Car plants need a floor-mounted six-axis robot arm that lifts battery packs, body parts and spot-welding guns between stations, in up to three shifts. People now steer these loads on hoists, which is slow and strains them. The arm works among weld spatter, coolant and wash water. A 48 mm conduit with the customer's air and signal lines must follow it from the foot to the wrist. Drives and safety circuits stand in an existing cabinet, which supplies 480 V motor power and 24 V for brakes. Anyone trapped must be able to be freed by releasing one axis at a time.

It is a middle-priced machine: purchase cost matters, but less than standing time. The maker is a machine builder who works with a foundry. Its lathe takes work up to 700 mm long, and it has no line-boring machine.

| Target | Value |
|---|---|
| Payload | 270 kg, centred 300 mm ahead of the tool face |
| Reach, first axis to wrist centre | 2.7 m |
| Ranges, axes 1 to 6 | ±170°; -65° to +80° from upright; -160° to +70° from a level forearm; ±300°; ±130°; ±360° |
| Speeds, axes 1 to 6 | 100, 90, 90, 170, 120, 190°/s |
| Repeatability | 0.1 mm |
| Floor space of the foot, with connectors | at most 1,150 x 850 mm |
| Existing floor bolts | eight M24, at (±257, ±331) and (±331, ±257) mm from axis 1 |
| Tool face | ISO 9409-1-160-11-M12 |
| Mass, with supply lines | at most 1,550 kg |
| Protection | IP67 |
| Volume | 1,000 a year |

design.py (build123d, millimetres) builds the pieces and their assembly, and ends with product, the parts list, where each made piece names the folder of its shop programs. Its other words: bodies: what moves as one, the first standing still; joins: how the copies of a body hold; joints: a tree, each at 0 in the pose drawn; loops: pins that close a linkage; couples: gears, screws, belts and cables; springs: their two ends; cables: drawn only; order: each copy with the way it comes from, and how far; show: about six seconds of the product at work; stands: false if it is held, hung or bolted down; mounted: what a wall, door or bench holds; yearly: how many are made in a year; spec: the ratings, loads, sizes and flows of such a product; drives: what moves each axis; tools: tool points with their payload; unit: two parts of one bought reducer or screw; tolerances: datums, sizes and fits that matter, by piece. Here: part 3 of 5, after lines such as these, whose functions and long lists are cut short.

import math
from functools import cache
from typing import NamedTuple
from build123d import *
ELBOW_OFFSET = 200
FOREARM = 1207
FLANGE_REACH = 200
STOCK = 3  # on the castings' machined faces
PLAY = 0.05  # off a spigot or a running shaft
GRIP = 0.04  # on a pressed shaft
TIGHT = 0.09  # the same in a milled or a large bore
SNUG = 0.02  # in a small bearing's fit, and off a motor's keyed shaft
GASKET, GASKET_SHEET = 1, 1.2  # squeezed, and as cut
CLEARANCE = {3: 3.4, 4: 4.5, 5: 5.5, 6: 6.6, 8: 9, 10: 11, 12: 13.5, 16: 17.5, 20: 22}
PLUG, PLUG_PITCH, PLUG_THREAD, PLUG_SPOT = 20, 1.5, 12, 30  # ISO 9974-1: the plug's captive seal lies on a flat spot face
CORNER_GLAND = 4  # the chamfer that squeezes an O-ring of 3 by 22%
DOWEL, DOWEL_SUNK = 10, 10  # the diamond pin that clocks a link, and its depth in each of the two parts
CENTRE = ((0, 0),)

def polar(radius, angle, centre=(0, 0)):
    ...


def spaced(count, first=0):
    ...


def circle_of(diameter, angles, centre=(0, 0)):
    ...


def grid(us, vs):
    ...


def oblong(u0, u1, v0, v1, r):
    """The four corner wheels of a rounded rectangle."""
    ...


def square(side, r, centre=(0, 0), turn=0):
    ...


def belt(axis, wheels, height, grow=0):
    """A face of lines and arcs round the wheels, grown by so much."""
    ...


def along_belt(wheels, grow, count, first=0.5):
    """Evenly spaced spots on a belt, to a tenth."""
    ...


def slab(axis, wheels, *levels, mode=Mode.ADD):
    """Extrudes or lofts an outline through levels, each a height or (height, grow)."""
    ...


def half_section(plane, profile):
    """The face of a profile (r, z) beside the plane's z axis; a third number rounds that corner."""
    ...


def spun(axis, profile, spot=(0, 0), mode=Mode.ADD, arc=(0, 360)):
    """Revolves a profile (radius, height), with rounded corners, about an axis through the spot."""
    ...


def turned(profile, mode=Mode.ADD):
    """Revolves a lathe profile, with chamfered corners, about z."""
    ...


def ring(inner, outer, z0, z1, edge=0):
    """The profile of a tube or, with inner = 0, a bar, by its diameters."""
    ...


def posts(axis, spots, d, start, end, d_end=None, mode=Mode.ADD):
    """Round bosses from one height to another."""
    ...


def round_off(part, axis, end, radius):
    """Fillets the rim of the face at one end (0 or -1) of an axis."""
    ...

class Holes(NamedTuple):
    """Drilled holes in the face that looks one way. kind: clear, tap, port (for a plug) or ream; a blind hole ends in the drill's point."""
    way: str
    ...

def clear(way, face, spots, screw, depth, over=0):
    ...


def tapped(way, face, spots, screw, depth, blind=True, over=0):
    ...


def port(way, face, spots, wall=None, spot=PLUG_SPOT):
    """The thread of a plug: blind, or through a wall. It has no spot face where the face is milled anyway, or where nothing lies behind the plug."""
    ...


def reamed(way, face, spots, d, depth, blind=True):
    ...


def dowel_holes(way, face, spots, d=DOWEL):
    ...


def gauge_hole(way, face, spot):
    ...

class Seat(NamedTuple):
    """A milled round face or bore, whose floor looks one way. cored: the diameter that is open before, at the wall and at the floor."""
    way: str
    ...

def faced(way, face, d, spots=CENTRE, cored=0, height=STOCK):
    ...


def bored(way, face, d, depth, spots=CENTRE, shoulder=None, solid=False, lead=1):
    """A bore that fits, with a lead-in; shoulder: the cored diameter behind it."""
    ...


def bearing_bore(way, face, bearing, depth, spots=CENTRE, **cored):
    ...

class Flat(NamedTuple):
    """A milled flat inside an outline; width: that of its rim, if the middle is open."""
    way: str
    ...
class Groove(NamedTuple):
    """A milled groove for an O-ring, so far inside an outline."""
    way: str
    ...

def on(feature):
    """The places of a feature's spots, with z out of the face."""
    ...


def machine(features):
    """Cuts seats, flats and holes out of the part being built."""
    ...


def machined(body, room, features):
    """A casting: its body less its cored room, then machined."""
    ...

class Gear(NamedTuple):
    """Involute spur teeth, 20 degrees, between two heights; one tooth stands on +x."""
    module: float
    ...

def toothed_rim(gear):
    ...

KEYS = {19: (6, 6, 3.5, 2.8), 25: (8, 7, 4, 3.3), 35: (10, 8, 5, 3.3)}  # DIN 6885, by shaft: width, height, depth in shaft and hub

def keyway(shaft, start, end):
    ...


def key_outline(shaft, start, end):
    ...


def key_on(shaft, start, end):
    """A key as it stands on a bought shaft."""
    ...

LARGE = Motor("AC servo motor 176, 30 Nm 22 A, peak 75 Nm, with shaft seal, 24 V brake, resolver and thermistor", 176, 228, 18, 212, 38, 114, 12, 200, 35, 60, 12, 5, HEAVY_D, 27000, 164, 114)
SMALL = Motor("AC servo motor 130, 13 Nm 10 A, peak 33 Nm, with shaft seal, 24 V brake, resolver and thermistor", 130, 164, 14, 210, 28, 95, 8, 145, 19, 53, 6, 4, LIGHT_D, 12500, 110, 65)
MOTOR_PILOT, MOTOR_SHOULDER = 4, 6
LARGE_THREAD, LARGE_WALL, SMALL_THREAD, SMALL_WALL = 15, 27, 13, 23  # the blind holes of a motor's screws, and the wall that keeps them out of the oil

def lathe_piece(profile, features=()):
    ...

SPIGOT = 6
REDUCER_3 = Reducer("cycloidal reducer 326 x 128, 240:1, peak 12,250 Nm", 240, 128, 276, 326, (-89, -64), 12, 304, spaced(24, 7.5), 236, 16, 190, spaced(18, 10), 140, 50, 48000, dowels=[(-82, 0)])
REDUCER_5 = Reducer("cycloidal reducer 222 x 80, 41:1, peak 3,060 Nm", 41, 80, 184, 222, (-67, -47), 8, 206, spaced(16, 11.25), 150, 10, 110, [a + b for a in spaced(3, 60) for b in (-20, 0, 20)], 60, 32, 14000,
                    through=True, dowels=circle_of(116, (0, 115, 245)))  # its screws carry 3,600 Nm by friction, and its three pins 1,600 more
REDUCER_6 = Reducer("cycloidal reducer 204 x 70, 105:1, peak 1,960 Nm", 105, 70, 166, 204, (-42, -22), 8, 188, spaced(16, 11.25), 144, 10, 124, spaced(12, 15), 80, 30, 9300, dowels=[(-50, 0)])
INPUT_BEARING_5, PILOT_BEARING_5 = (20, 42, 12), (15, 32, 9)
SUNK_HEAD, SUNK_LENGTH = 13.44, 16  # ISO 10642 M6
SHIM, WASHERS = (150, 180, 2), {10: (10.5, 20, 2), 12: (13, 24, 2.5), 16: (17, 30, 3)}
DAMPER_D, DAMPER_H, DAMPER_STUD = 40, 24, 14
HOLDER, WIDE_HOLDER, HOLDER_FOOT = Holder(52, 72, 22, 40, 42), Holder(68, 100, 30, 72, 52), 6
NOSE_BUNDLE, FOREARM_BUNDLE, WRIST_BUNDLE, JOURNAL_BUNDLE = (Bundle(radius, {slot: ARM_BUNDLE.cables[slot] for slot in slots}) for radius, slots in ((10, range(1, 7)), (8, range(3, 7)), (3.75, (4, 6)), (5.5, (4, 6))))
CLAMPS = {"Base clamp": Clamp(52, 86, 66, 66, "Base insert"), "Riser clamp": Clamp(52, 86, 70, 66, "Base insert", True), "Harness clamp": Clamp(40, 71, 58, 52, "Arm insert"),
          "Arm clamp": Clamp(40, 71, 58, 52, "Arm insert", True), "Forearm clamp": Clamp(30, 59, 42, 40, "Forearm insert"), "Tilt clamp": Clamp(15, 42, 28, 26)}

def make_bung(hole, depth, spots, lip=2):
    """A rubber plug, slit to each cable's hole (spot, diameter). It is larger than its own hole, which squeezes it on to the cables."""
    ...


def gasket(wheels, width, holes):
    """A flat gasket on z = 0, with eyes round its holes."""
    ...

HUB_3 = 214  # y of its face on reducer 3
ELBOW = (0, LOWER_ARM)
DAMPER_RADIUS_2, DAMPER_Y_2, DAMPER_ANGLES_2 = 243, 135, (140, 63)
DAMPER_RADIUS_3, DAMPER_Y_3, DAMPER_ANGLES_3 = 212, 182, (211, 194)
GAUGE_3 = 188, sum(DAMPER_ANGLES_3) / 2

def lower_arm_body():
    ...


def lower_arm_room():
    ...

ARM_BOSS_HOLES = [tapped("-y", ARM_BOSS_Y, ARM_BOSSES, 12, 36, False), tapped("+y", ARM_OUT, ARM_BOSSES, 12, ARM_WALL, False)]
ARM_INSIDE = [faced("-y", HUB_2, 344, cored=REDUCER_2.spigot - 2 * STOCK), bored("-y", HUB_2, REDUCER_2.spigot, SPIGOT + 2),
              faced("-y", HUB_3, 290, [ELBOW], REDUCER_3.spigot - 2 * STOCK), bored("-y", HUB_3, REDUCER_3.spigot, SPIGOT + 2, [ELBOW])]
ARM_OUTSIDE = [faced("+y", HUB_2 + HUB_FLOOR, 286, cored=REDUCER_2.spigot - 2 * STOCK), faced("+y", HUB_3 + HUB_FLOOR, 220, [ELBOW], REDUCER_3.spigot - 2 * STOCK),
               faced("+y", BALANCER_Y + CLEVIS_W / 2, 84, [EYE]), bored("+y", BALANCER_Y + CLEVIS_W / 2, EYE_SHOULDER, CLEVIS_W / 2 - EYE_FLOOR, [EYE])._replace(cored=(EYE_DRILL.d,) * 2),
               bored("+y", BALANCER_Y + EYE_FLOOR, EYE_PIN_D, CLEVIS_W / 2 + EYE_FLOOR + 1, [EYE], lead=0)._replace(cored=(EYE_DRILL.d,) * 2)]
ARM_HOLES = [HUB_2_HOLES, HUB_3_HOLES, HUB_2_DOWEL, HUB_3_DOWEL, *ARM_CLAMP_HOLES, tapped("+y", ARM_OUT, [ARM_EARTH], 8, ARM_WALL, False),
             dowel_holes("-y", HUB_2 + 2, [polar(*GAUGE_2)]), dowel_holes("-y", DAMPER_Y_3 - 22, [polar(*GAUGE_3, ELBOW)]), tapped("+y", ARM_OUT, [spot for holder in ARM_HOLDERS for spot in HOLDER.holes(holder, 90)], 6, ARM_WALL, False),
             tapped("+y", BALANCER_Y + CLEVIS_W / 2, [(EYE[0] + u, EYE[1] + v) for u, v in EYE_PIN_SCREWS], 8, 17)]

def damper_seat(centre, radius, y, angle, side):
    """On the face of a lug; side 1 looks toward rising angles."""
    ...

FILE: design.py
DAMPER_SEATS = [damper_seat((0, 0), DAMPER_RADIUS_2, DAMPER_Y_2, DAMPER_ANGLES_2[0], 1), damper_seat((0, 0), DAMPER_RADIUS_2, DAMPER_Y_2, DAMPER_ANGLES_2[1], -1),
                damper_seat(ELBOW, DAMPER_RADIUS_3, DAMPER_Y_3, DAMPER_ANGLES_3[0], 1), damper_seat(ELBOW, DAMPER_RADIUS_3, DAMPER_Y_3, DAMPER_ANGLES_3[1], -1)]
DAMPER_HOLE = tapped("+z", 0, CENTRE, 10, DAMPER_STUD + 3)


def make_lower_arm():
    with BuildPart() as arm:
        add(machined(lower_arm_body(), lower_arm_room(), [*ARM_BOSS_HOLES, *ARM_INSIDE, *ARM_OUTSIDE, *ARM_HOLES]))
        add([Solid.revolve(half_section(seat, DAMPER_HOLE.profile()), 360, Axis(seat.origin, seat.z_dir)) for seat in DAMPER_SEATS], mode=Mode.SUBTRACT)
    return arm.part


# ---------------------------------------------------------------- arm housing: origin on axis 4, over axis 3
AXIS_3 = (0, -ELBOW_OFFSET)
HOUSING_NOSE, CASING_FRONT, CASING_FLOOR, CASING_BOSS, CASING_RIM = -283, 110, 125, 138, 185
HOUSING_BARREL = [(0, HOUSING_NOSE - STOCK), (133, HOUSING_NOSE - STOCK), (136, -262, 30), (146, -225, 60), (152, 92, 18), (168, CASING_FRONT + 2), (0, CASING_FRONT + 2)]
MOTOR_4, MOTOR_4_X = (-290, 0), CASING_FRONT - STOCK
CASING, CASING_WALL = [(0, 0, 194), (-10, 34, 183), (-268, 88, 113), (-296, -12, 85)], 23
FRONT_BEARING_4, REAR_BEARING_4, FRONT_SEAL_4, REAR_SEAL_4 = (170, 230, 38), (150, 210, 38), (200, 230, 15), (110, 130, 12)
FRONT_SEAT_4, REAR_SEAT_4 = -224, 104
RING_3, MOTOR_3_Y, FLOOR_3 = HUB_3 + REDUCER_3.flange_at[0], 60, 82
# The spur train. Its pieces are drawn along z, at the housing's x, but the motor's pinion from the motor's face.
# Each mesh has 0.04 of play, 1.1 arcminutes in all at the forearm, and nothing is adjusted. In housing and cover, the seats and the dowel holes are bored in one set-up,
# which keeps the centres within 0.02 and the play between 0.025 and 0.055. A gear specialist grinds the flanks after hardening
FINE_LASH = 0.02
# The roller bearings sit straight in the castings. Their fits, k5 and M7, take 0.02 of the 0.035 to 0.06 that clearance C3 gives.
ROLLER_SNUG, ROLLER_NIP, ROLLER_BOSS = 0.01, 0.015, 34
MOTOR_PINION = Gear(1.5, 26, 32, 54, FINE_LASH)
WHEEL_A, PINION_A = Gear(1.5, 80, 143, 163, FINE_LASH), Gear(2, 17, 186, 209, FINE_LASH)
WHEEL_B, PINION_B = Gear(2, 92, 188, 208, FINE_LASH), Gear(3, 17, 147, 186, FINE_LASH)
WHEEL_4 = Gear(3, 110, 150, 186, FINE_LASH)
BEARING_A, BEARING_B, COVER_BEARINGS, END_FLOAT = (20, 47, 14), (30, 62, 16), 212, 0.4


def meeting(a, to_a, b, to_b):
    """The spot at those distances from two others, to the right of the line from a to b."""
    span = math.dist(a, b)
    return polar(to_a, math.degrees(math.atan2(b[1] - a[1], b[0] - a[0]) - math.acos((to_a**2 + span**2 - to_b**2) / (2 * to_a * span))), a)


SHAFT_B = polar(WHEEL_4.pitch + PINION_B.pitch, 154.5)
SHAFT_A = meeting(SHAFT_B, WHEEL_B.pitch + PINION_A.pitch, MOTOR_4, WHEEL_A.pitch + MOTOR_PINION.pitch)
ROLLER_SEATS = [(spot, outside, width) for spot, (_, outside, width) in ((SHAFT_A, BEARING_A), (SHAFT_B, BEARING_B))]
# The cover is a bearing plate: it lies metal to metal on the rim, between a dowel and a diamond pin near the shafts, and an O-ring in its face seals it.
CASING_RIM_SPOTS, CASING_GROOVE, CASING_CORD = along_belt(CASING, -8.5, 20), Groove("-x", CASING_RIM, CASING, 17.5), 2.5
CASING_DOWELS, CASING_SUNK = [CASING_RIM_SPOTS[k] for k in (10, 17)], 14
CASING_SCREWS = [spot for spot in CASING_RIM_SPOTS if spot not in CASING_DOWELS]
TOP_PAD, PLATE_PAD, REAR_PAD = 172, -166, -197
TOP_HOLDER, TOP_HOLDER_TURN = (-160, 62), 45
PLATE_PAD_HOLES, REAR_PAD_HOLES = grid((-204, -176), [-95]), grid((128, 162), [-172])
NOSE_CLAMP, NOSE_PAD = (-240, 50), -146
STRIKER_ANGLES = (102, 114.5)  # the second damper meets it 3 degrees past the range of axis 3
STRIKER_TOP, STRIKER_RIB, STRIKER_PAD = DAMPER_Y_3 + 11, (-14, 28), 130  # its rib's two sides, and the inner face of the thicker wall under it
SUMP_WALL = 14  # round the chamber of reducer 3, against the oil of axis 4
GAUGE_3_BOSS = (84, RING_3)
HOLDING_4, HOLDING_4_FACE = (135, 97), 92  # a hole to screw the casting down by, which a pin shuts


@cache
def housing_body():
    with BuildPart() as housing:
        spun("x", HOUSING_BARREL)
        slab("y", oblong(-100, 92, -200, -100, 12), -160, MOTOR_3_Y + STOCK, mode=Mode.SUBTRACT)  # room for motor 3
        with BuildPart() as casing:
            slab("x", CASING, (CASING_FRONT, -3), CASING_RIM + STOCK)
            round_off(casing, "x", 0, 34)
        slab("x", square(SMALL.side - 10, 12, MOTOR_4), CASING_FRONT - 2 * STOCK, (CASING_RIM - 30, 1))
        spun("y", [(0, MOTOR_3_Y + STOCK), (150, MOTOR_3_Y + STOCK, 12), (172, 84, 12), (172, RING_3 + STOCK), (0, RING_3 + STOCK)], AXIS_3)
        slab("y", [(-30, -215, 130), (100, -95, 10), (-235, -80, 10)], 70, 96)  # web from the ring to the barrel
        slab("y", square(160, 8, AXIS_3), MOTOR_3_Y - STOCK, MOTOR_3_Y + STOCK + 1)
        slab("z", oblong(-150, 108, -91, -57, 14), (105, 5), 156)  # for the user's equipment
        for x in (-95, 70):
            slab("z", oblong(x - 26, x + 26, -20, 20, 6), (140, 2), 156)
        slab("y", oblong(-165, -55, 82, 110, 8), (-84, 3), -130)  # for the rating plate
        slab("z", [(*spot, 16) for spot in HOLDER.holes(TOP_HOLDER, TOP_HOLDER_TURN)], 110, TOP_PAD)
        slab("z", [(*spot, 14) for spot in PLATE_PAD_HOLES], (-80, 4), PLATE_PAD)
        slab("z", [(*spot, 16) for spot in CLAMPS["Harness clamp"].holes(NOSE_CLAMP, 90)], (-110, 2), NOSE_PAD)
        spun("y", [(DAMPER_RADIUS_3 - 26, 134), (DAMPER_RADIUS_3 + 40, 134), (DAMPER_RADIUS_3 + 30, 152, 14), (DAMPER_RADIUS_3 + 20, STRIKER_TOP, 5), (DAMPER_RADIUS_3 - 20, STRIKER_TOP, 5)], AXIS_3, arc=STRIKER_ANGLES)
        (low, high), rib = STRIKER_RIB, ((-66, STRIKER_TOP - 1), (-30, STRIKER_TOP - 1), (70, 172), (CASING_FRONT + 14, 172))
        loft([belt("x", [(140, low - 8, 2), (top - 6, low + 4, 6), (top - 6, high - 4, 6), (140, high + 8, 2)], x) for x, top in rib], ruled=True)  # the rib from the striker to the casing
        slab("y", [(*polar(*GAUGE_3, AXIS_3), 14), (*polar(155, GAUGE_3[1], AXIS_3), 20)], *GAUGE_3_BOSS)
        for angle in (50, 90, 130, 170):  # the gussets of the nose
            spun("x", [(120, HOUSING_NOSE + 4), (137, HOUSING_NOSE + 4), (145, -260, 6), (145.5, -222), (140, -222), (120, -260)], arc=(angle - 2.5, angle + 2.5))
        loft([belt("x", oblong(y, -144, 40 - half, 40 + half, 3), x) for x, y, half in ((40, -152, 5), (CASING_FRONT + 2, -230, 7))])  # the rib from the barrel to the casing
        posts("x", [HOLDING_4], 34, HOLDING_4_FACE, CASING_FLOOR, 36)
        slab("x", oblong(-390, -370, -14, 14, 5), CASING_FRONT + 16, CASING_RIM - 6)  # the lug on the casing's side
        slab("y", [(*REAR_PAD_HOLES[0], 14), (*REAR_PAD_HOLES[1], 14), (170, -110, 6), (130, -110, 6)], REAR_PAD, REAR_PAD + 26)
    return housing.part


@cache
def housing_room():
    with BuildPart() as room:
        slab("x", CASING, (CASING_FLOOR, -CASING_WALL - 6), (150, -CASING_WALL), (CASING_RIM + STOCK, -CASING_WALL))
        posts("x", CENTRE, 246, CASING_FLOOR - 1, CASING_BOSS + STOCK, 236, Mode.SUBTRACT)
        for spot, d, _ in ROLLER_SEATS:
            posts("x", [spot], d + ROLLER_BOSS, CASING_FLOOR - 1, CASING_BOSS + STOCK, d + ROLLER_BOSS - 6, Mode.SUBTRACT)
        posts("x", SMALL.holes(MOTOR_4), 22, CASING_FLOOR - 1, MOTOR_4_X + SMALL_WALL, mode=Mode.SUBTRACT)
        with BuildPart(mode=Mode.SUBTRACT):  # the wall between wheel 4 and reducer 3
            posts("y", [AXIS_3], REDUCER_3.flange + 22, RING_3 - 32, 200)
            posts("y", [AXIS_3], REDUCER_3.body + 2 * SUMP_WALL, FLOOR_3 - SUMP_WALL, RING_3)
            posts("x", CENTRE, 2 * WHEEL_4.tip + 6, WHEEL_4.start - 3, CASING_RIM + 10, mode=Mode.SUBTRACT)
        front, rear = FRONT_BEARING_4[1] / 2 - STOCK, REAR_BEARING_4[1] / 2 - STOCK
        spun("x", [(0, HOUSING_NOSE - STOCK), (front, HOUSING_NOSE - STOCK), (front, FRONT_SEAT_4 - STOCK), (105, FRONT_SEAT_4 - STOCK), (105, -205), (139, -190, 10), (144, 76, 10), (96, 90),
                   (96, REAR_SEAT_4 + STOCK), (rear, REAR_SEAT_4 + STOCK), (rear, CASING_RIM), (0, CASING_RIM)])
        with BuildPart(mode=Mode.SUBTRACT):  # the walls over motor 3 and round reducer 3
            slab("y", oblong(-114, 104, -200, -86, 20), -160, 70)
            posts("y", [AXIS_3], REDUCER_3.body + 28, 70, RING_3 - 12)
            posts("y", [AXIS_3], REDUCER_3.flange + 34, RING_3 - 32, 170)
            loft([belt("x", oblong(y, 170, -70, 70, 0), x) for x, y in ((-180, 146), (-130, STRIKER_PAD), (100, STRIKER_PAD))], ruled=True)
            posts("x", CENTRE, 172, -200, 100, mode=Mode.SUBTRACT)
            slab("x", square(500, 0), -200, 90, mode=Mode.INTERSECT)
        body, pilot = REDUCER_3.body / 2 - STOCK, LARGE.pilot / 2 - STOCK
        spun("y", [(0, MOTOR_3_Y - STOCK), (pilot, MOTOR_3_Y - STOCK), (pilot, FLOOR_3), (body, FLOOR_3), (body, RING_3 + STOCK), (REDUCER_3.flange / 2 + 3, RING_3 + STOCK), (REDUCER_3.flange / 2 + 3, 200), (0, 200)], AXIS_3)
        posts("y", LARGE.holes(AXIS_3), 24, FLOOR_3 - 1, MOTOR_3_Y + LARGE_WALL, mode=Mode.SUBTRACT)
        posts("x", [MOTOR_4], SMALL.pilot - 2 * STOCK, CASING_FRONT - 2 * STOCK, CASING_FRONT + STOCK)
        posts("x", [MOTOR_4], 56, CASING_FRONT, CASING_BOSS + STOCK)
        posts("x", [HOLDING_4], 26, CASING_FLOOR, 160, 10)  # the wall steps back from that screw's head
    return room.part


HOUSING_PLUG_4 = port("-x", CASING_FRONT, [(-192, -82)], CASING_FLOOR - CASING_FRONT)
HOUSING_STOPPER = reamed("-x", HOLDING_4_FACE, [HOLDING_4], 8, CASING_FLOOR - HOLDING_4_FACE, False)

HOUSING_PLUGS_3 = port("-y", MOTOR_3_Y + STOCK, circle_of(212, (180, 270), AXIS_3), FLOOR_3 - MOTOR_3_Y - STOCK)
HOUSING_REAR = [Flat("+x", CASING_RIM, [(u, v, r + 2) for u, v, r in CASING], CASING_WALL + 4), faced("+x", CASING_BOSS, 244, cored=REAR_BEARING_4[1] - 2 * STOCK),
                bearing_bore("+x", CASING_BOSS, REAR_BEARING_4, CASING_BOSS - REAR_SEAT_4, shoulder=192),
                *(seat for spot, d, width in ROLLER_SEATS for seat in
                  (faced("+x", CASING_BOSS, d + ROLLER_BOSS - 2, [spot]), bored("+x", CASING_BOSS, d - ROLLER_NIP, width, [spot], solid=True), Seat("+x", CASING_BOSS - width - 1, d - 8, 1, [spot]))),
                bored("+x", CASING_RIM, DOWEL, CASING_SUNK, CASING_DOWELS, solid=True, lead=0.5)]
HOUSING_FRONT = [faced("-x", HOUSING_NOSE, 270, cored=FRONT_BEARING_4[1] - 2 * STOCK), bearing_bore("-x", HOUSING_NOSE, FRONT_BEARING_4, FRONT_SEAT_4 - HOUSING_NOSE, shoulder=210)]
HOUSING_MOTOR_4 = [Flat("-x", MOTOR_4_X, square(SMALL.side - 8, 13, MOTOR_4), 35), bored("-x", MOTOR_4_X, SMALL.pilot, 6, [MOTOR_4], 56)]
HOUSING_REDUCER = [faced("+y", RING_3, REDUCER_3.flange + 4, [AXIS_3], REDUCER_3.body - 2 * STOCK), bored("+y", RING_3, REDUCER_3.body, RING_3 - MOTOR_3_Y - LARGE_WALL - 0.5, [AXIS_3])]
HOUSING_MOTOR_3 = [Flat("-y", MOTOR_3_Y, square(162, 11, AXIS_3), 45), bored("-y", MOTOR_3_Y, LARGE.pilot, 6, [AXIS_3])]
HOUSING_HOLES = [tapped("+x", CASING_RIM, CASING_SCREWS, 8, 17), tapped("-x", MOTOR_4_X, SMALL.holes(MOTOR_4), SMALL.screw, SMALL_THREAD),
                 tapped("+y", RING_3, REDUCER_3.case_holes(AXIS_3), REDUCER_3.case_screw, 18), tapped("-y", MOTOR_3_Y, LARGE.holes(AXIS_3), LARGE.screw, LARGE_THREAD),
                 tapped("+z", 156, grid((-132, 75), [-74]), 12, 16), tapped("+z", TOP_PAD, HOLDER.holes(TOP_HOLDER, TOP_HOLDER_TURN), 6, 14),
                 reamed("-y", GAUGE_3_BOSS[0], [polar(*GAUGE_3, AXIS_3)], DOWEL, GAUGE_3_BOSS[1] - GAUGE_3_BOSS[0], False), gauge_hole("-z", -135, (HOUSING_NOSE + 9, 0)),
                 tapped("-z", NOSE_PAD, CLAMPS["Harness clamp"].holes(NOSE_CLAMP, 90), 6, 14), tapped("-z", PLATE_PAD, PLATE_PAD_HOLES, 8, 16), tapped("-y", REAR_PAD, REAR_PAD_HOLES, 8, 14)]


def make_arm_housing():
    return machined(housing_body(), housing_room(), [HOUSING_PLUG_4, HOUSING_STOPPER, HOUSING_PLUGS_3, *HOUSING_REAR, *HOUSING_FRONT, *HOUSING_MOTOR_4, *HOUSING_REDUCER, *HOUSING_MOTOR_3, *HOUSING_HOLES])


GEAR_COVER_FACE, GEAR_COVER_BACK, GEAR_COVER_BOSS, GEAR_COVER_SEAT = CASING_RIM, 222, 236, 207
COVER_CLAMP, COVER_CLAMP_TURN, COVER_PAD = (-122, -74), 30, 234
COVER_PLUGS, COVER_PLUG_BOSS = [(90, 95), (-182, -76)], 229


@cache
def gear_cover_body():
    with BuildPart() as cover:
        slab("x", CASING, GEAR_COVER_FACE - STOCK, (GEAR_COVER_BACK, -2))
        round_off(cover, "x", -1, 12)
        slab("x", [(*spot, 15) for spot in CLAMPS["Forearm clamp"].holes(COVER_CLAMP, COVER_CLAMP_TURN)], (GEAR_COVER_BACK - 1, 1), COVER_PAD)
        posts("x", COVER_PLUGS, PLUG_SPOT + 8, GEAR_COVER_BACK - 1, COVER_PLUG_BOSS, PLUG_SPOT + 6)
        for spot, d in (((0, 0), REAR_SEAL_4[1] + 28), *((spot, d + ROLLER_BOSS + 2) for spot, d, _ in ROLLER_SEATS)):
            spun("x", [(0, GEAR_COVER_BACK - 1), (d / 2 + 2, GEAR_COVER_BACK - 1), (d / 2, GEAR_COVER_BOSS, 4), (0, GEAR_COVER_BOSS)], spot)
    return cover.part


@cache
def gear_cover_room():
    with BuildPart() as room:
        slab("x", CASING, (GEAR_COVER_FACE - STOCK, -CASING_WALL), (COVER_BEARINGS, -CASING_WALL - 1))
        spun("x", [(0, COVER_BEARINGS), (REAR_SEAL_4[0] / 2 + 3, COVER_BEARINGS), (REAR_SEAL_4[0] / 2 + 2, GEAR_COVER_BOSS), (0, GEAR_COVER_BOSS)])
    return room.part


GEAR_COVER_PLUGS = port("+x", COVER_PLUG_BOSS, COVER_PLUGS, COVER_PLUG_BOSS - COVER_BEARINGS)
GEAR_COVER_INSIDE = [Flat("-x", GEAR_COVER_FACE, [(u, v, r + 2) for u, v, r in CASING], CASING_WALL + 4), CASING_GROOVE,
                     bored("-x", COVER_BEARINGS, REAR_SEAL_4[1], REAR_SEAL_4[2], shoulder=REAR_SEAL_4[0])._replace(cored=(REAR_SEAL_4[0],) * 2),
                     *(seat for spot, d, width in ROLLER_SEATS for seat in
                       (bored("-x", COVER_BEARINGS, d - ROLLER_NIP, width + END_FLOAT, [spot], solid=True), Seat("-x", COVER_BEARINGS + width + END_FLOAT + 1, d - 8, 1, [spot]))),
                     bored("-x", GEAR_COVER_FACE, DOWEL, 17, CASING_DOWELS, solid=True, lead=0.5)]
GEAR_COVER_OUTSIDE = [Seat("+x", GEAR_COVER_SEAT, 18, GEAR_COVER_BACK - GEAR_COVER_SEAT, CASING_SCREWS)]
GEAR_COVER_SCREWS = clear("+x", GEAR_COVER_SEAT, CASING_SCREWS, 8, GEAR_COVER_SEAT - GEAR_COVER_FACE)
GEAR_COVER_HOLES = [GEAR_COVER_SCREWS, tapped("+x", COVER_PAD, CLAMPS["Forearm clamp"].holes(COVER_CLAMP, COVER_CLAMP_TURN), 6, 11)]


def make_gear_cover():
    return machined(gear_cover_body(), gear_cover_room(), [GEAR_COVER_PLUGS, *GEAR_COVER_INSIDE, *GEAR_COVER_OUTSIDE, *GEAR_COVER_HOLES])


def make_casing_seal():
    path = belt("z", CASING, 0, -CASING_GROOVE.inset).outer_wire()
    with BuildPart() as seal:
        with BuildSketch(Plane(path @ 0, z_dir=path % 0)):
            Circle(CASING_CORD / 2)
        sweep(path=path)
    return seal.part


def gear_piece(profile, gear, bore=0, features=()):
    """A turned blank with its teeth, and a keyway if it has a bore for one."""
    with BuildPart() as piece:
        turned([corner if corner[0] < gear.tip else (gear.root - 0.3, corner[1]) for corner in profile])
        if bore:
            keyway(bore, profile[0][1], gear.end)
        machine(features)
        toothed_rim(gear)
    return piece.part


def wheel_blank(gear, bore):
    return [(bore / 2, gear.start, 0.5), (gear.tip, gear.start, 0.3), (gear.tip, gear.end, 0.3), (bore / 2, gear.end, 0.5)]


def stepped(*steps):
    """The profile of a shaft from its steps (diameter, from, to), with a lead-in on each."""
    corners = [(0, steps[0][1])]
    for before, (d, start, end), after in zip([(0,), *steps], steps, [*steps[1:], (0,)]):
        corners += [(d / 2, start, 0.3) if d > before[0] else (d / 2, start), (d / 2, end, 0.3) if d > after[0] else (d / 2, end)]
    return [*corners, (0, steps[-1][2])]


SEAT_A, SEAT_B, SEAT_5 = 25, 35, 25
PRESSED = {SEAT_A: 0.03, SEAT_B: 0.05}  # on the seat of a wheel, which is pressed on cold with 40 kN at most: the fit carries the peak torque without the key
SHAFT_A_PROFILE = stepped((BEARING_A[0] + ROLLER_SNUG, CASING_BOSS - BEARING_A[2], CASING_BOSS), (SEAT_A + PRESSED[SEAT_A], CASING_BOSS, WHEEL_A.end), (28, WHEEL_A.end, PINION_A.start), (2 * PINION_A.tip, PINION_A.start, PINION_A.end),
                          (26, PINION_A.end, COVER_BEARINGS), (BEARING_A[0] + ROLLER_SNUG, COVER_BEARINGS, COVER_BEARINGS + BEARING_A[2]))
SHAFT_B_PROFILE = stepped((BEARING_B[0] + ROLLER_SNUG, CASING_BOSS - BEARING_B[2], CASING_BOSS), (38, CASING_BOSS, PINION_B.start), (2 * PINION_B.tip, PINION_B.start, PINION_B.end), (42, PINION_B.end, WHEEL_B.start),
                          (SEAT_B + PRESSED[SEAT_B], WHEEL_B.start, COVER_BEARINGS), (BEARING_B[0] + ROLLER_SNUG, COVER_BEARINGS, COVER_BEARINGS + BEARING_B[2]))


def key_seat(shaft, wheel):
    return Flat("+x", shaft / 2 - KEYS[shaft][2], key_outline(shaft, wheel.start + 1, wheel.end - 1), height=KEYS[shaft][2] + 1)


def make_key(shaft, wheel):
    """DIN 6885 A, as it lies in its shaft."""
    with BuildPart() as key:
        seat = key_seat(shaft, wheel)
        slab("x", seat.wheels, seat.floor, seat.floor + KEYS[shaft][1])
    return key.part


# A screw and an end washer draw the pinion's hub against the shoulder of the motor's shaft
PINION_HUB, END_WASHER_T = 32, 4
MOTOR_PINION_PROFILE = [(SMALL.shaft / 2, MOTOR_SHOULDER, 0.5), (PINION_HUB / 2, MOTOR_SHOULDER, 0.5), (PINION_HUB / 2, MOTOR_PINION.start), *wheel_blank(MOTOR_PINION, SMALL.shaft)[1:]]
END_WASHER, END_WASHER_HOLE = ring(0, 26, 0, END_WASHER_T, 0.3), clear("+z", END_WASHER_T, CENTRE, SMALL.end_screw, END_WASHER_T)


def make_motor_pinion():
    return gear_piece(MOTOR_PINION_PROFILE, MOTOR_PINION, SMALL.shaft)


def make_end_washer():
    with BuildPart() as washer:
        turned(END_WASHER)
        with Locations(on(END_WASHER_HOLE)):
            CounterSinkHole(END_WASHER_HOLE.d / 2, SUNK_HEAD / 2, counter_sink_angle=90)
    return washer.part


def make_wheel_a():
    return gear_piece(wheel_blank(WHEEL_A, SEAT_A), WHEEL_A, SEAT_A)


def make_wheel_b():
    return gear_piece(wheel_blank(WHEEL_B, SEAT_B), WHEEL_B, SEAT_B)


def make_pinion_shaft_a():
    return gear_piece(SHAFT_A_PROFILE, PINION_A, features=[key_seat(SEAT_A, WHEEL_A)])


def make_pinion_shaft_b():
    return gear_piece(SHAFT_B_PROFILE, PINION_B, features=[key_seat(SEAT_B, WHEEL_B)])


# The sleeve centres wheel 4 in the shaft's end, through an O-ring. The wheel presses on the rear bearing through a shim, which is chosen to set the preload
SHAFT_END, SHAFT_BORE, SLEEVE_PILOT, SLEEVE_PILOT_L = REAR_SEAT_4 + REAR_BEARING_4[2], 88, 94, 12
WHEEL_4_HUB, WHEEL_4_WEB = SHIM[0] - 1, 164
WHEEL_4_SCREWS = circle_of(130, spaced(16))
WHEEL_4_PROFILE = [(SLEEVE_PILOT / 2, SHAFT_END, 0.3), (WHEEL_4_HUB / 2, SHAFT_END, 0.3), (WHEEL_4_HUB / 2, SHAFT_END + SHIM[2]), (SHIM[1] / 2, SHAFT_END + SHIM[2]), (SHIM[1] / 2 + 12, WHEEL_4.start),
                   (WHEEL_4.tip, WHEEL_4.start, 0.3), (WHEEL_4.tip, WHEEL_4.end, 0.3), (148, WHEEL_4.end, 1), (142, WHEEL_4_WEB), (SLEEVE_PILOT / 2, WHEEL_4_WEB, 1)]
SMALL_DOWEL, WHEEL_4_DOWEL = 8, [polar(58, 11.25)]
WHEEL_4_DOWEL_HOLE = dowel_holes("-z", SHAFT_END, WHEEL_4_DOWEL, SMALL_DOWEL)
WHEEL_4_HOLES = clear("+z", WHEEL_4_WEB, WHEEL_4_SCREWS, 10, WHEEL_4_WEB - SHAFT_END)
SLEEVE = [(42, SHAFT_END - SLEEVE_PILOT_L, 1), ((SLEEVE_PILOT - PLAY) / 2, SHAFT_END - SLEEVE_PILOT_L, 1), ((SLEEVE_PILOT - PLAY) / 2, SHAFT_END), ((SLEEVE_PILOT + TIGHT) / 2, SHAFT_END + 1),
          ((SLEEVE_PILOT + TIGHT) / 2, WHEEL_4_WEB), (REAR_SEAL_4[0] / 2, WHEEL_4_WEB), (REAR_SEAL_4[0] / 2, GEAR_COVER_BOSS + 2, 2), (42, GEAR_COVER_BOSS + 2, 3)]


def make_wheel_4():
    return gear_piece(WHEEL_4_PROFILE, WHEEL_4, features=[WHEEL_4_HOLES, WHEEL_4_DOWEL_HOLE])


def make_cable_sleeve():
    return lathe_piece(SLEEVE)


# ---------------------------------------------------------------- forearm: drawn along z, at the housing's x; x lies along the housing's y
TUBE_R, SHAFT_NOSE, WRIST_JOINT = 100, -495, -664  # parted from its extension so that it fits the lathe
FRONT_SHOULDER = FRONT_SEAT_4 - FRONT_BEARING_4[2]
FRONT_JOURNAL, REAR_JOURNAL = ((bore + GRIP) / 2 for bore, _, _ in (FRONT_BEARING_4, REAR_BEARING_4))
WINDOW = [(0, -422, 42), (0, -352, 42)]
EXTENSION_CIRCLE, EXTENSION_SPIGOT, EXTENSION_TURN = 146, 120, -11.25
WRIST_CIRCLE, WRIST_SPIGOT, WRIST_PILOT, WRIST_FLANGE_R, WRIST_FLANGE = 224, 190, 10, 126, 20
EXTENSION_SCREWS, WRIST_SCREWS = (circle_of(d, spaced(16, EXTENSION_TURN)) for d in (EXTENSION_CIRCLE, WRIST_CIRCLE))
SHAFT_TURNED = [(TUBE_R + 12, HOUSING_NOSE - 14), (TUBE_R + 12, HOUSING_NOSE - 1, 1), (FRONT_SEAL_4[0] / 2, HOUSING_NOSE - 1), (FRONT_SEAL_4[0] / 2, FRONT_SHOULDER - 2, 1), (92, FRONT_SHOULDER - 2), (92, FRONT_SHOULDER),
                (FRONT_JOURNAL, FRONT_SHOULDER), (FRONT_JOURNAL, FRONT_SEAT_4 + 2, 1), (78, FRONT_SEAT_4 + 2), (78, REAR_SEAT_4 - 2, 1), (REAR_JOURNAL, REAR_SEAT_4 - 2),
                (REAR_JOURNAL, SHAFT_END, 1), (SLEEVE_PILOT / 2, SHAFT_END, CORNER_GLAND), (SLEEVE_PILOT / 2, SHAFT_END - SLEEVE_PILOT_L - 1), (SHAFT_BORE / 2 - 1, SHAFT_END - SLEEVE_PILOT_L - 1)]


def cut_away(profile, reach):
    """What a lathe takes off beyond a line of corners."""
    turned([*profile, *reach], Mode.SUBTRACT)


@cache
def shaft_body():
    with BuildPart() as shaft:
        spun("z", [(0, SHAFT_NOSE - STOCK), (TUBE_R + 7, SHAFT_NOSE - STOCK), (TUBE_R + 7, SHAFT_NOSE + 14, 3), (TUBE_R, SHAFT_NOSE + 22, 10), (TUBE_R, HOUSING_NOSE - 22, 6), (TUBE_R + 12 + STOCK, HOUSING_NOSE - 14),
                   (TUBE_R + 12 + STOCK, HOUSING_NOSE + 2), (TUBE_R + STOCK, HOUSING_NOSE + 4), (TUBE_R + STOCK, FRONT_SHOULDER + STOCK), (88, FRONT_SHOULDER + 5), (88, FRONT_SEAT_4 + 5), (81, FRONT_SEAT_4 + 10), (81, SHAFT_END + STOCK), (0, SHAFT_END + STOCK)])
        slab("x", WINDOW, (-60, 16), (-TUBE_R - 4, 9))
    return shaft.part


@cache
def shaft_room():
    with BuildPart() as room:
        nose = EXTENSION_SPIGOT / 2 - STOCK
        spun("z", [(0, SHAFT_NOSE - STOCK), (nose, SHAFT_NOSE - STOCK), (nose, SHAFT_NOSE + 33), (86, SHAFT_NOSE + 39, 10), (86, -290, 20), (70, -258, 20), (68, -215, 20), (68, 76, 30), (SHAFT_BORE / 2, 122), (SHAFT_BORE / 2, SHAFT_END + STOCK), (0, SHAFT_END + STOCK)])
        slab("x", WINDOW, -50, -TUBE_R - 4)
    return room.part


SHAFT_NOSE_TURNED = [(TUBE_R + 8, SHAFT_NOSE), (EXTENSION_SPIGOT / 2, SHAFT_NOSE, 1), (EXTENSION_SPIGOT / 2, SHAFT_NOSE + SPIGOT + 2), (EXTENSION_SPIGOT / 2 - 4, SHAFT_NOSE + SPIGOT + 2)]
SHAFT_DOWELS = [dowel_holes("-z", SHAFT_NOSE, circle_of(EXTENSION_CIRCLE, [0]), SMALL_DOWEL), dowel_holes("+z", SHAFT_END, WHEEL_4_DOWEL, SMALL_DOWEL)]
SHAFT_HOLES = [tapped("-z", SHAFT_NOSE, EXTENSION_SCREWS, 12, 22), tapped("+z", SHAFT_END, WHEEL_4_SCREWS, 10, 21), *SHAFT_DOWELS, gauge_hole("-y", -SHAFT_TURNED[0][0], (0, HOUSING_NOSE - 8))]


def make_forearm_shaft():
    with BuildPart() as shaft:
        add(machined(shaft_body(), shaft_room(), []))
        cut_away(SHAFT_TURNED, [(SHAFT_BORE / 2 - 1, SHAFT_END + 9), (130, SHAFT_END + 9), (130, HOUSING_NOSE - 20), (TUBE_R + 12, HOUSING_NOSE - 20)])
        cut_away(SHAFT_NOSE_TURNED, [(EXTENSION_SPIGOT / 2 - 4, SHAFT_NOSE - 9), (TUBE_R + 8, SHAFT_NOSE - 9)])
        machine(SHAFT_HOLES)
    return shaft.part


EXTENSION_SEAT, EXTENSION_BORE = SHAFT_NOSE - 22, 104
FOREARM_HOLDER = (0, -572)
EXTENSION = [(WRIST_SPIGOT / 2 - 8, WRIST_JOINT - WRIST_PILOT, 1), (WRIST_SPIGOT / 2 - 2 * PLAY, WRIST_JOINT - WRIST_PILOT, 1), (WRIST_SPIGOT / 2 - 2 * PLAY, WRIST_JOINT), (WRIST_FLANGE_R, WRIST_JOINT, 1),
             (WRIST_FLANGE_R, WRIST_JOINT + WRIST_FLANGE, 2), (TUBE_R, WRIST_JOINT + WRIST_FLANGE), (TUBE_R, SHAFT_NOSE, 1), ((EXTENSION_SPIGOT - PLAY) / 2, SHAFT_NOSE),
             ((EXTENSION_SPIGOT - PLAY) / 2, SHAFT_NOSE + SPIGOT, 1), (EXTENSION_BORE / 2, SHAFT_NOSE + SPIGOT, 1), (EXTENSION_BORE / 2, EXTENSION_SEAT, 1), (WRIST_SPIGOT / 2 - 8, EXTENSION_SEAT)]
EXTENSION_HOLES = clear("-z", EXTENSION_SEAT, circle_of(EXTENSION_CIRCLE, spaced(16)), 12, SHAFT_NOSE - EXTENSION_SEAT)
EXTENSION_WRIST_HOLES = clear("+z", WRIST_JOINT + WRIST_FLANGE, circle_of(WRIST_CIRCLE, spaced(16)), 10, WRIST_FLANGE)
EXTENSION_DOWELS = [dowel_holes(way, face, circle_of(d, [-EXTENSION_TURN]), SMALL_DOWEL) for way, face, d in (("+z", SHAFT_NOSE, EXTENSION_CIRCLE), ("-z", WRIST_JOINT, WRIST_CIRCLE))]
EXTENSION_PAD = Flat("-x", 2 - TUBE_R, oblong(-22, 22, FOREARM_HOLDER[1] - 38, FOREARM_HOLDER[1] + 38, 8), height=2)
EXTENSION_PAD_HOLES = tapped("-x", EXTENSION_PAD.floor, WIDE_HOLDER.holes(FOREARM_HOLDER, 90), 6, 12, False)


def make_forearm_bung():
    """It holds the wrist's cables, so that axis 4 twists them over the whole length of the shaft, and it shuts the fork"""
    return make_bung(EXTENSION_BORE, 20, FOREARM_BUNDLE.holes)


def make_arm_extension():
    return lathe_piece(EXTENSION, [EXTENSION_HOLES, EXTENSION_WRIST_HOLES, *EXTENSION_DOWELS, EXTENSION_PAD, EXTENSION_PAD_HOLES])


# ---------------------------------------------------------------- wrist fork: origin at the wrist centre
FORK_REAR = FOREARM + WRIST_JOINT
IDLER, WHEEL_5 = Gear(1.5, 102, 170, 192), Gear(1.5, 104, 170, 192)  # drawn along z, at the fork's y
IDLERS = [(WHEEL_5.pitch + IDLER.pitch * k, 0) for k in (1, 3)]
MOTOR_5, MOTOR_5_Y = (WHEEL_5.pitch + 4 * IDLER.pitch + MOTOR_PINION.pitch, 0), 138
HUB_5 = 88  # y of the tilt housing's face on reducer 5
GEAR_CHEEK = [(0, 0, 134), (200, -38, 90), (MOTOR_5[0], 0, 82), (200, 38, 90)]
GEAR_CHEEK_IN, GEAR_CHEEK_OUT, RING_5, RING_5_BACK, GEAR_FLOOR = 115, 186, HUB_5 - REDUCER_5.flange_at[1], 109, MOTOR_5_Y + SMALL_WALL + 5
CABLE_CHEEK = [(0, 0, 113), (446, -43, 53), (446, 43, 53)]
CABLE_CHEEK_IN, CABLE_CHEEK_OUT = -110, -145
CROTCH = 292
MOTOR_5_POCKET = oblong(MOTOR_5[0] - 72, MOTOR_5[0] + 84, -72, 72, 28)
IDLER_BEARING, TILT_BEARING, TILT_SEAT = (25, 52, 20.6), (80, 125, 22), -118
CHANNEL_FLOOR, CHANNEL_CLAMP, CHANNEL_PAD = -122, (200, 0), -132
TOP_PLUG, TOP_PLUG_Z = (180, 150), 136
GEAR_RIM_SPOTS = along_belt(GEAR_CHEEK, -10, 22)
TAIL_LUGS = [*grid([352], (-85, 85)), *grid([456], (-81, 81))]  # round the pocket of motor 5
CABLE_COVER_SCREWS, CLAMP_BRACKET_SCREWS = [(-74, 0), (250, -52), (250, 52), *TAIL_LUGS], grid((118, 158), (-45, 45))
# Axis 5 ends at this angle either way, where a side of the tilt housing's striker meets a lug on the thick cheek
STOP_5, STRIKER_5_HALF, STRIKER_5_TOP = 133, 60, RING_5_BACK - 4
LUG_5_FACE, LUG_5_HEEL = (92, 124), (150, 30)  # its faces' ends along axis 6, and its rear corners


def stop_lug_outline(r=4):
    side = [*((*polar(STRIKER_5_HALF + r, 90 - STOP_5, polar(along, 180 - STOP_5)), r) for along in LUG_5_FACE), (*LUG_5_HEEL, 10)]
    return [(x, -z, r) for x, z, r in side] + side[::-1]


def motor_5_wall(rear, half, r):
    """The outline round the pocket of motor 5; its rear side has draft from the parting."""
    corners = oblong(310, rear, -half, half, r)
    return [*corners[:2], (rear - r + 1.5, 0, r), *corners[2:]]


@cache
def fork_body():
    with BuildPart() as fork:
        loft([belt("x", oblong(y0, y1, -z, z, r), x) for x, y0, y1, z, r in ((225, -125, 140, 118, 22), (330, -125, 140, 108, 30), (440, -120, 126, 106, 70), (480, -114, 114, 113, 108), (FORK_REAR - 28, -121, 121, 121, 120))], ruled=True)
        spun("x", [(0, FORK_REAR - 36), (WRIST_FLANGE_R, FORK_REAR - 36, 4), (WRIST_FLANGE_R, FORK_REAR + STOCK), (0, FORK_REAR + STOCK)])
        loft([belt("y", motor_5_wall(498, 95, 52), CABLE_CHEEK_IN - 1), belt("y", motor_5_wall(496, 83, 42), GEAR_CHEEK_IN + 38)], ruled=True)
        loft([belt("z", oblong(100, CROTCH + lean, CABLE_CHEEK_IN, GEAR_CHEEK_IN, 62), z) for z, lean in ((-130, 34), (-60, 0), (60, 0), (130, 34))], ruled=True, mode=Mode.SUBTRACT)
        with BuildPart() as cheek:
            slab("y", GEAR_CHEEK, (GEAR_CHEEK_IN, -2), GEAR_CHEEK_OUT + STOCK)
            round_off(cheek, "y", 0, 10)
        with BuildPart() as cheek:
            slab("y", CABLE_CHEEK, CABLE_CHEEK_OUT - STOCK, (CABLE_CHEEK_IN, -1))
            round_off(cheek, "y", -1, 8)
        posts("y", CENTRE, REDUCER_5.flange + 4, RING_5_BACK, GEAR_CHEEK_IN + 1)  # it keeps the case's screw holes blind
        slab("y", stop_lug_outline(), HUB_5, (GEAR_CHEEK_IN - 5, 0.8), (GEAR_CHEEK_IN + 1, 5))
        slab("x", square(50, 10), (CROTCH - 14, -2), CROTCH + 2)
        posts("z", [TOP_PLUG], 44, 110, TOP_PLUG_Z, 34)
        for side in (-1, 1):  # the raised wedge on top and underneath
            loft([belt("z", [(338, -94, 4), (472, -8, 4), (338, 104, 4)], side * z, grow) for z, grow in ((96, 12), (116, 0))], ruled=True)
    return fork.part


@cache
def fork_room():
    with BuildPart() as room:
        slab("y", GEAR_CHEEK, (RING_5 + STOCK, -20), (GEAR_CHEEK_OUT + STOCK, -20))
        slab("y", oblong(CROTCH - 2, 520, -130, 130, 0), RING_5, GEAR_FLOOR, mode=Mode.SUBTRACT)
        posts("y", IDLERS, 62, RING_5, IDLER.start + STOCK, 32, Mode.SUBTRACT)
        posts("y", CENTRE, REDUCER_5.body - 2 * STOCK, RING_5_BACK, RING_5 + STOCK)
        slab("y", MOTOR_5_POCKET, CABLE_CHEEK_OUT - STOCK, MOTOR_5_Y + STOCK)
        slab("y", square(SMALL.side - 10, 12, MOTOR_5), MOTOR_5_Y - STOCK, MOTOR_5_Y + STOCK + 1, mode=Mode.SUBTRACT)
        posts("y", [MOTOR_5], SMALL.pilot - 2 * STOCK, MOTOR_5_Y - STOCK - 1, MOTOR_5_Y + STOCK)
        posts("y", [MOTOR_5], 56, MOTOR_5_Y, GEAR_FLOOR + 1)
        neck = WRIST_SPIGOT / 2 - STOCK
        spun("x", [(0, 470), (70, 470), (neck, 505), (neck, FORK_REAR + STOCK), (0, FORK_REAR + STOCK)])
        slab("y", oblong(72, 340, -30, 30, 12), CABLE_CHEEK_OUT - STOCK, CHANNEL_FLOOR)  # the cables' channel
        slab("y", oblong(CHANNEL_CLAMP[0] - 16, CHANNEL_CLAMP[0] + 16, -31, 31, 0), CHANNEL_PAD, CHANNEL_FLOOR, mode=Mode.SUBTRACT)
        posts("y", CENTRE, TILT_BEARING[1] - 2 * STOCK, CABLE_CHEEK_OUT - STOCK, TILT_SEAT - STOCK)
        posts("y", CENTRE, 113, TILT_SEAT - STOCK, CABLE_CHEEK_IN)
    return room.part


FORK_PLUGS = [port("-y", GEAR_CHEEK_IN, [(200, -72)], RING_5 + STOCK - GEAR_CHEEK_IN), port("+z", TOP_PLUG_Z, [TOP_PLUG], 30, 36), port("-x", CROTCH - 14, CENTRE, spot=0)]  # oil of axis 5, and a blind one in the crotch
FORK_GEAR_SIDE = [Flat("+y", GEAR_CHEEK_OUT, [(u, v, r + 2) for u, v, r in GEAR_CHEEK], 24), faced("+y", RING_5, REDUCER_5.flange + 3, cored=REDUCER_5.body - 2 * STOCK),
                  bored("+y", RING_5, REDUCER_5.body, RING_5 - RING_5_BACK + 1), faced("+y", IDLER.start, 40, IDLERS), bored("+y", IDLER.start, IDLER_BEARING[0], 16, IDLERS, solid=True)]
FORK_CLAMPING = clear("+y", GEAR_CHEEK_OUT, [GEAR_RIM_SPOTS[k] for k in (1, 4, 8, 20)], 6, GEAR_CHEEK_OUT - GEAR_CHEEK_IN)  # four of the rim's holes run through, to screw it down by
FORK_HOLDING = clear("-y", CABLE_CHEEK_OUT, circle_of(148, spaced(4, 45)), 6, CABLE_CHEEK_IN - CABLE_CHEEK_OUT)  # the same for its other side
FORK_STOPPERS = reamed("-y", CABLE_CHEEK_OUT, FORK_HOLDING.spots, SMALL_DOWEL, 2 * DOWEL_SUNK + 1)  # pins shut those holes
FORK_CABLE_SIDE = [Flat("-y", CABLE_CHEEK_OUT, [(u, v, r + 2) for u, v, r in CABLE_CHEEK]), bearing_bore("-y", CABLE_CHEEK_OUT, TILT_BEARING, TILT_SEAT - CABLE_CHEEK_OUT, shoulder=113),
                   Flat("-y", MOTOR_5_Y, square(SMALL.side - 8, 13, MOTOR_5), 35), bored("-y", MOTOR_5_Y, SMALL.pilot, 6, [MOTOR_5], 56)]
FORK_NECK = [faced("+x", FORK_REAR, 2 * WRIST_FLANGE_R + 4, cored=WRIST_SPIGOT - 2 * STOCK), bored("+x", FORK_REAR, WRIST_SPIGOT, WRIST_PILOT + 2, lead=CORNER_GLAND)]
FORK_HOLES = [tapped("+y", GEAR_CHEEK_OUT, GEAR_RIM_SPOTS, 8, 16), tapped("+y", RING_5, REDUCER_5.case_holes(), REDUCER_5.case_screw, 17), tapped("+y", IDLER.start - 16, IDLERS, 10, 18),
              tapped("-y", MOTOR_5_Y, SMALL.holes(MOTOR_5), SMALL.screw, SMALL_THREAD + 5), tapped("-y", CABLE_CHEEK_OUT, CABLE_COVER_SCREWS + CLAMP_BRACKET_SCREWS, 6, 15), tapped("+x", FORK_REAR, WRIST_SCREWS, 10, 25),
              dowel_holes("+x", FORK_REAR, circle_of(WRIST_CIRCLE, [0]), SMALL_DOWEL), tapped("-y", CHANNEL_PAD, CLAMPS["Tilt clamp"].holes(CHANNEL_CLAMP), 6, 14), gauge_hole("-z", -CABLE_CHEEK[0][2], (0, -130))]


def make_wrist_fork():
    return machined(fork_body(), fork_room(), [*FORK_PLUGS, *FORK_GEAR_SIDE, FORK_CLAMPING, FORK_HOLDING, FORK_STOPPERS, *FORK_CABLE_SIDE, *FORK_NECK, *FORK_HOLES])


CHEEK_COVER_FACE, CHEEK_COVER_BACK, CHEEK_COVER_SEAT = GEAR_CHEEK_OUT + GASKET, 205, 193


@cache
def cheek_cover_body():
    with BuildPart() as cover:
        slab("y", GEAR_CHEEK, CHEEK_COVER_FACE - STOCK, (CHEEK_COVER_SEAT + 5, -0.6), (CHEEK_COVER_BACK, -12))
        round_off(cover, "y", -1, 10)
    return cover.part


@cache
def cheek_cover_room():
    with BuildPart() as room:
        slab("y", GEAR_CHEEK, (CHEEK_COVER_FACE - STOCK, -23), (CHEEK_COVER_BACK - 7, -24))
    return room.part


CHEEK_COVER_INSIDE = [Flat("-y", CHEEK_COVER_FACE, [(u, v, r + 2) for u, v, r in GEAR_CHEEK], 27)]
CHEEK_COVER_OUTSIDE = [Seat("+y", CHEEK_COVER_SEAT, 15, CHEEK_COVER_BACK - CHEEK_COVER_SEAT, GEAR_RIM_SPOTS)]
CHEEK_COVER_SCREWS = clear("+y", CHEEK_COVER_SEAT, GEAR_RIM_SPOTS, 8, CHEEK_COVER_SEAT - CHEEK_COVER_FACE)


def make_cheek_cover():
    return machined(cheek_cover_body(), cheek_cover_room(), [*CHEEK_COVER_INSIDE, *CHEEK_COVER_OUTSIDE, CHEEK_COVER_SCREWS])


def make_cheek_gasket():
    return gasket(GEAR_CHEEK, 20, [(GEAR_RIM_SPOTS, CLEARANCE[8])])


CABLE_COVER_FACE, CABLE_COVER_BACK, CABLE_COVER_SEAT = CABLE_CHEEK_OUT - GASKET, -178, -164


@cache
def cable_cover_body():
    with BuildPart() as cover:
        slab("y", CABLE_CHEEK, CABLE_COVER_FACE + STOCK, (CABLE_COVER_BACK, -3))
        round_off(cover, "y", 0, 26)
        slab("y", [(0, 0, 82), (66, -72, 4), (66, 72, 4)], CABLE_COVER_BACK + 1, (CABLE_COVER_BACK - 2, -2))  # the step over the cables' loop
    return cover.part


@cache
def cable_cover_room():
    with BuildPart() as room:
        slab("y", CABLE_CHEEK, (CABLE_COVER_FACE + STOCK, -7), (CABLE_COVER_BACK + 6, -9))
        round_off(room, "y", 0, 20)
        posts("y", CABLE_COVER_SCREWS + CLAMP_BRACKET_SCREWS, 20, CABLE_COVER_BACK, CABLE_COVER_FACE + STOCK, 16, Mode.SUBTRACT)
    return room.part


CABLE_COVER_INSIDE = [Flat("+y", CABLE_COVER_FACE, [(u, v, r + 2) for u, v, r in CABLE_CHEEK], 18), faced("+y", CABLE_COVER_FACE, 20, CABLE_COVER_SCREWS + CLAMP_BRACKET_SCREWS)]
CABLE_COVER_OUTSIDE = [Seat("-y", CABLE_COVER_BACK + 1, 36, 3, CABLE_COVER_SCREWS[:1]), Seat("-y", CABLE_COVER_SEAT, 12, CABLE_COVER_SEAT - CABLE_COVER_BACK, CABLE_COVER_SCREWS)]
CABLE_COVER_HOLES = [clear("-y", CABLE_COVER_SEAT, CABLE_COVER_SCREWS, 6, CABLE_COVER_FACE - CABLE_COVER_SEAT), clear("-y", CABLE_COVER_BACK, CLAMP_BRACKET_SCREWS, 6, CABLE_COVER_FACE - CABLE_COVER_BACK)]


def make_cable_cover():
    return machined(cable_cover_body(), cable_cover_room(), [*CABLE_COVER_INSIDE, *CABLE_COVER_OUTSIDE, *CABLE_COVER_HOLES])


def make_cable_gasket():
    """Its bridges lie under the cover's posts."""
    with BuildPart() as piece:
        slab("z", CABLE_CHEEK, 0, GASKET_SHEET)
        with BuildPart(mode=Mode.SUBTRACT):
            slab("z", CABLE_CHEEK, (0, -9), (GASKET_SHEET, -9))
            slab("z", [(-120, 0, 9), (*CABLE_COVER_SCREWS[0], 9)], 0, GASKET_SHEET, mode=Mode.SUBTRACT)
            for side in (-1, 1):
                slab("z", oblong(106, 262, *sorted((side * 34, side * 130)), 8), 0, GASKET_SHEET, mode=Mode.SUBTRACT)
            for x, z in TAIL_LUGS:
                slab("z", [(x, z, 9), (x, 1.5 * z, 9)], 0, GASKET_SHEET, mode=Mode.SUBTRACT)
        machine([clear("+z", GASKET_SHEET, CABLE_COVER_SCREWS + CLAMP_BRACKET_SCREWS, 6, GASKET_SHEET)])
    return piece.part


# Each idler holds its bearing's outer ring between a shoulder and a circlip
IDLER_BORE, IDLER_SHOULDER = IDLER_BEARING[1] - SNUG, IDLER.start + IDLER_BEARING[2]
AXLE_TOP, AXLE_SEAT = 196, 184
IDLER_HUB_R, IDLER_LIP_R, IDLER_BACK = 32, 23, IDLER.start - 1.5

IDLER_PROFILE = [(IDLER_LIP_R, IDLER_BACK), (IDLER_HUB_R, IDLER_BACK, 0.5), (IDLER_HUB_R, IDLER.start), (IDLER.tip, IDLER.start, 0.3), (IDLER.tip, IDLER.end, 0.3), (IDLER_HUB_R, IDLER.end),
                 (IDLER_HUB_R, AXLE_TOP, 0.5), (IDLER_BORE / 2, AXLE_TOP, 0.5), (IDLER_BORE / 2, IDLER.start), (IDLER_LIP_R, IDLER.start)]
CIRCLIP_GROOVE_D, CIRCLIP_GROOVE_W, CIRCLIP_T, CIRCLIP_W, CIRCLIP_LUG, CIRCLIP_EYE = 55, 2.15, 2, 4.7, 6.7, 2.5  # DIN 472 52 x 2
CIRCLIP_ENDS = (15, 345)
INPUT_BEARING_Y, PILOT_BEARING_Y = HUB_5 + 53, HUB_5 + 14.5  # the input shaft of reducer 5 runs in two bearings, 40 apart
IDLER_AXLE = [(5.5, IDLER.start - 15.5), (IDLER_BEARING[0] / 2 - 0.01, IDLER.start - 15.5, 1), (IDLER_BEARING[0] / 2 - 0.01, IDLER_SHOULDER), (16, IDLER_SHOULDER), (16, AXLE_TOP, 0.5), (8.5, AXLE_TOP), (8.5, AXLE_SEAT), (5.5, AXLE_SEAT)]


def make_idler():
    with BuildPart() as idler:
        add(gear_piece(IDLER_PROFILE, IDLER))
        turned(ring(0, CIRCLIP_GROOVE_D, IDLER_SHOULDER, IDLER_SHOULDER + CIRCLIP_GROOVE_W), Mode.SUBTRACT)
    return idler.part


def make_circlip():
    eyes = circle_of(CIRCLIP_GROOVE_D - CIRCLIP_LUG - 1, CIRCLIP_ENDS)
    with BuildPart() as circlip:
        spun("z", ring(CIRCLIP_GROOVE_D - 2 * CIRCLIP_W, CIRCLIP_GROOVE_D, 0, CIRCLIP_T), arc=CIRCLIP_ENDS)
        posts("z", eyes, CIRCLIP_LUG - 1, 0, CIRCLIP_T)
        machine([Holes("+z", CIRCLIP_T, eyes, CIRCLIP_EYE, CIRCLIP_T)])
    return circlip.part


def make_idler_axle():
    return lathe_piece(IDLER_AXLE)


# The wheel stays on: the carrier's screws come out through its holes.
INPUT_END_HOLE, WHEEL_5_HOLES = tapped("+z", WHEEL_5.end - 0.5, CENTRE, 8, 16), Holes("+z", WHEEL_5.end, circle_of(REDUCER_5.out_circle, spaced(3, 60)), 18, WHEEL_5.end - WHEEL_5.start)


def make_wheel_5():
    return gear_piece(wheel_blank(WHEEL_5, SEAT_5), WHEEL_5, SEAT_5, [WHEEL_5_HOLES])


def make_input_shaft_5():
    with BuildPart() as shaft:
        (pilot, _, narrow), (journal, _, wide) = PILOT_BEARING_5, INPUT_BEARING_5
        turned(stepped((pilot, PILOT_BEARING_Y, PILOT_BEARING_Y + narrow), (journal + 4, PILOT_BEARING_Y + narrow, INPUT_BEARING_Y), (journal, INPUT_BEARING_Y, INPUT_BEARING_Y + wide),
                       (REDUCER_5.sun, INPUT_BEARING_Y + wide, WHEEL_5.start), (SEAT_5 + PRESSED[SEAT_5], WHEEL_5.start, INPUT_END_HOLE.face)))
        key_on(SEAT_5, WHEEL_5.start + 1, WHEEL_5.end - 2)
        machine([INPUT_END_HOLE])
    return shaft.part


def make_inside_bearing(bearing):
    """A ball bearing inside a bought unit, drawn as one ring."""
    bore, outside, width = bearing
    return lathe_piece(ring(bore + PLAY, outside, PLAY, width - PLAY, 0.3))


# ---------------------------------------------------------------- tilt housing and tool flange
TOOL_FLANGE_T = 35
HUB_6 = TOOL_FLANGE_T - FLANGE_REACH
RING_6, FLOOR_6, MOTOR_6_X = HUB_6 - REDUCER_6.flange_at[0], HUB_6 + REDUCER_6.length + 2, -62
TILT_BOSS, TILT_BOSS_FACE = (-79, 0), -107
TILT_LUG, TILT_LUG_FACE = (-68, -98), RING_6 + 4
TILT_NEAR, JOURNAL_BORE, JOURNAL_SCREWS = -106, 46, circle_of(63, spaced(6)[1:])
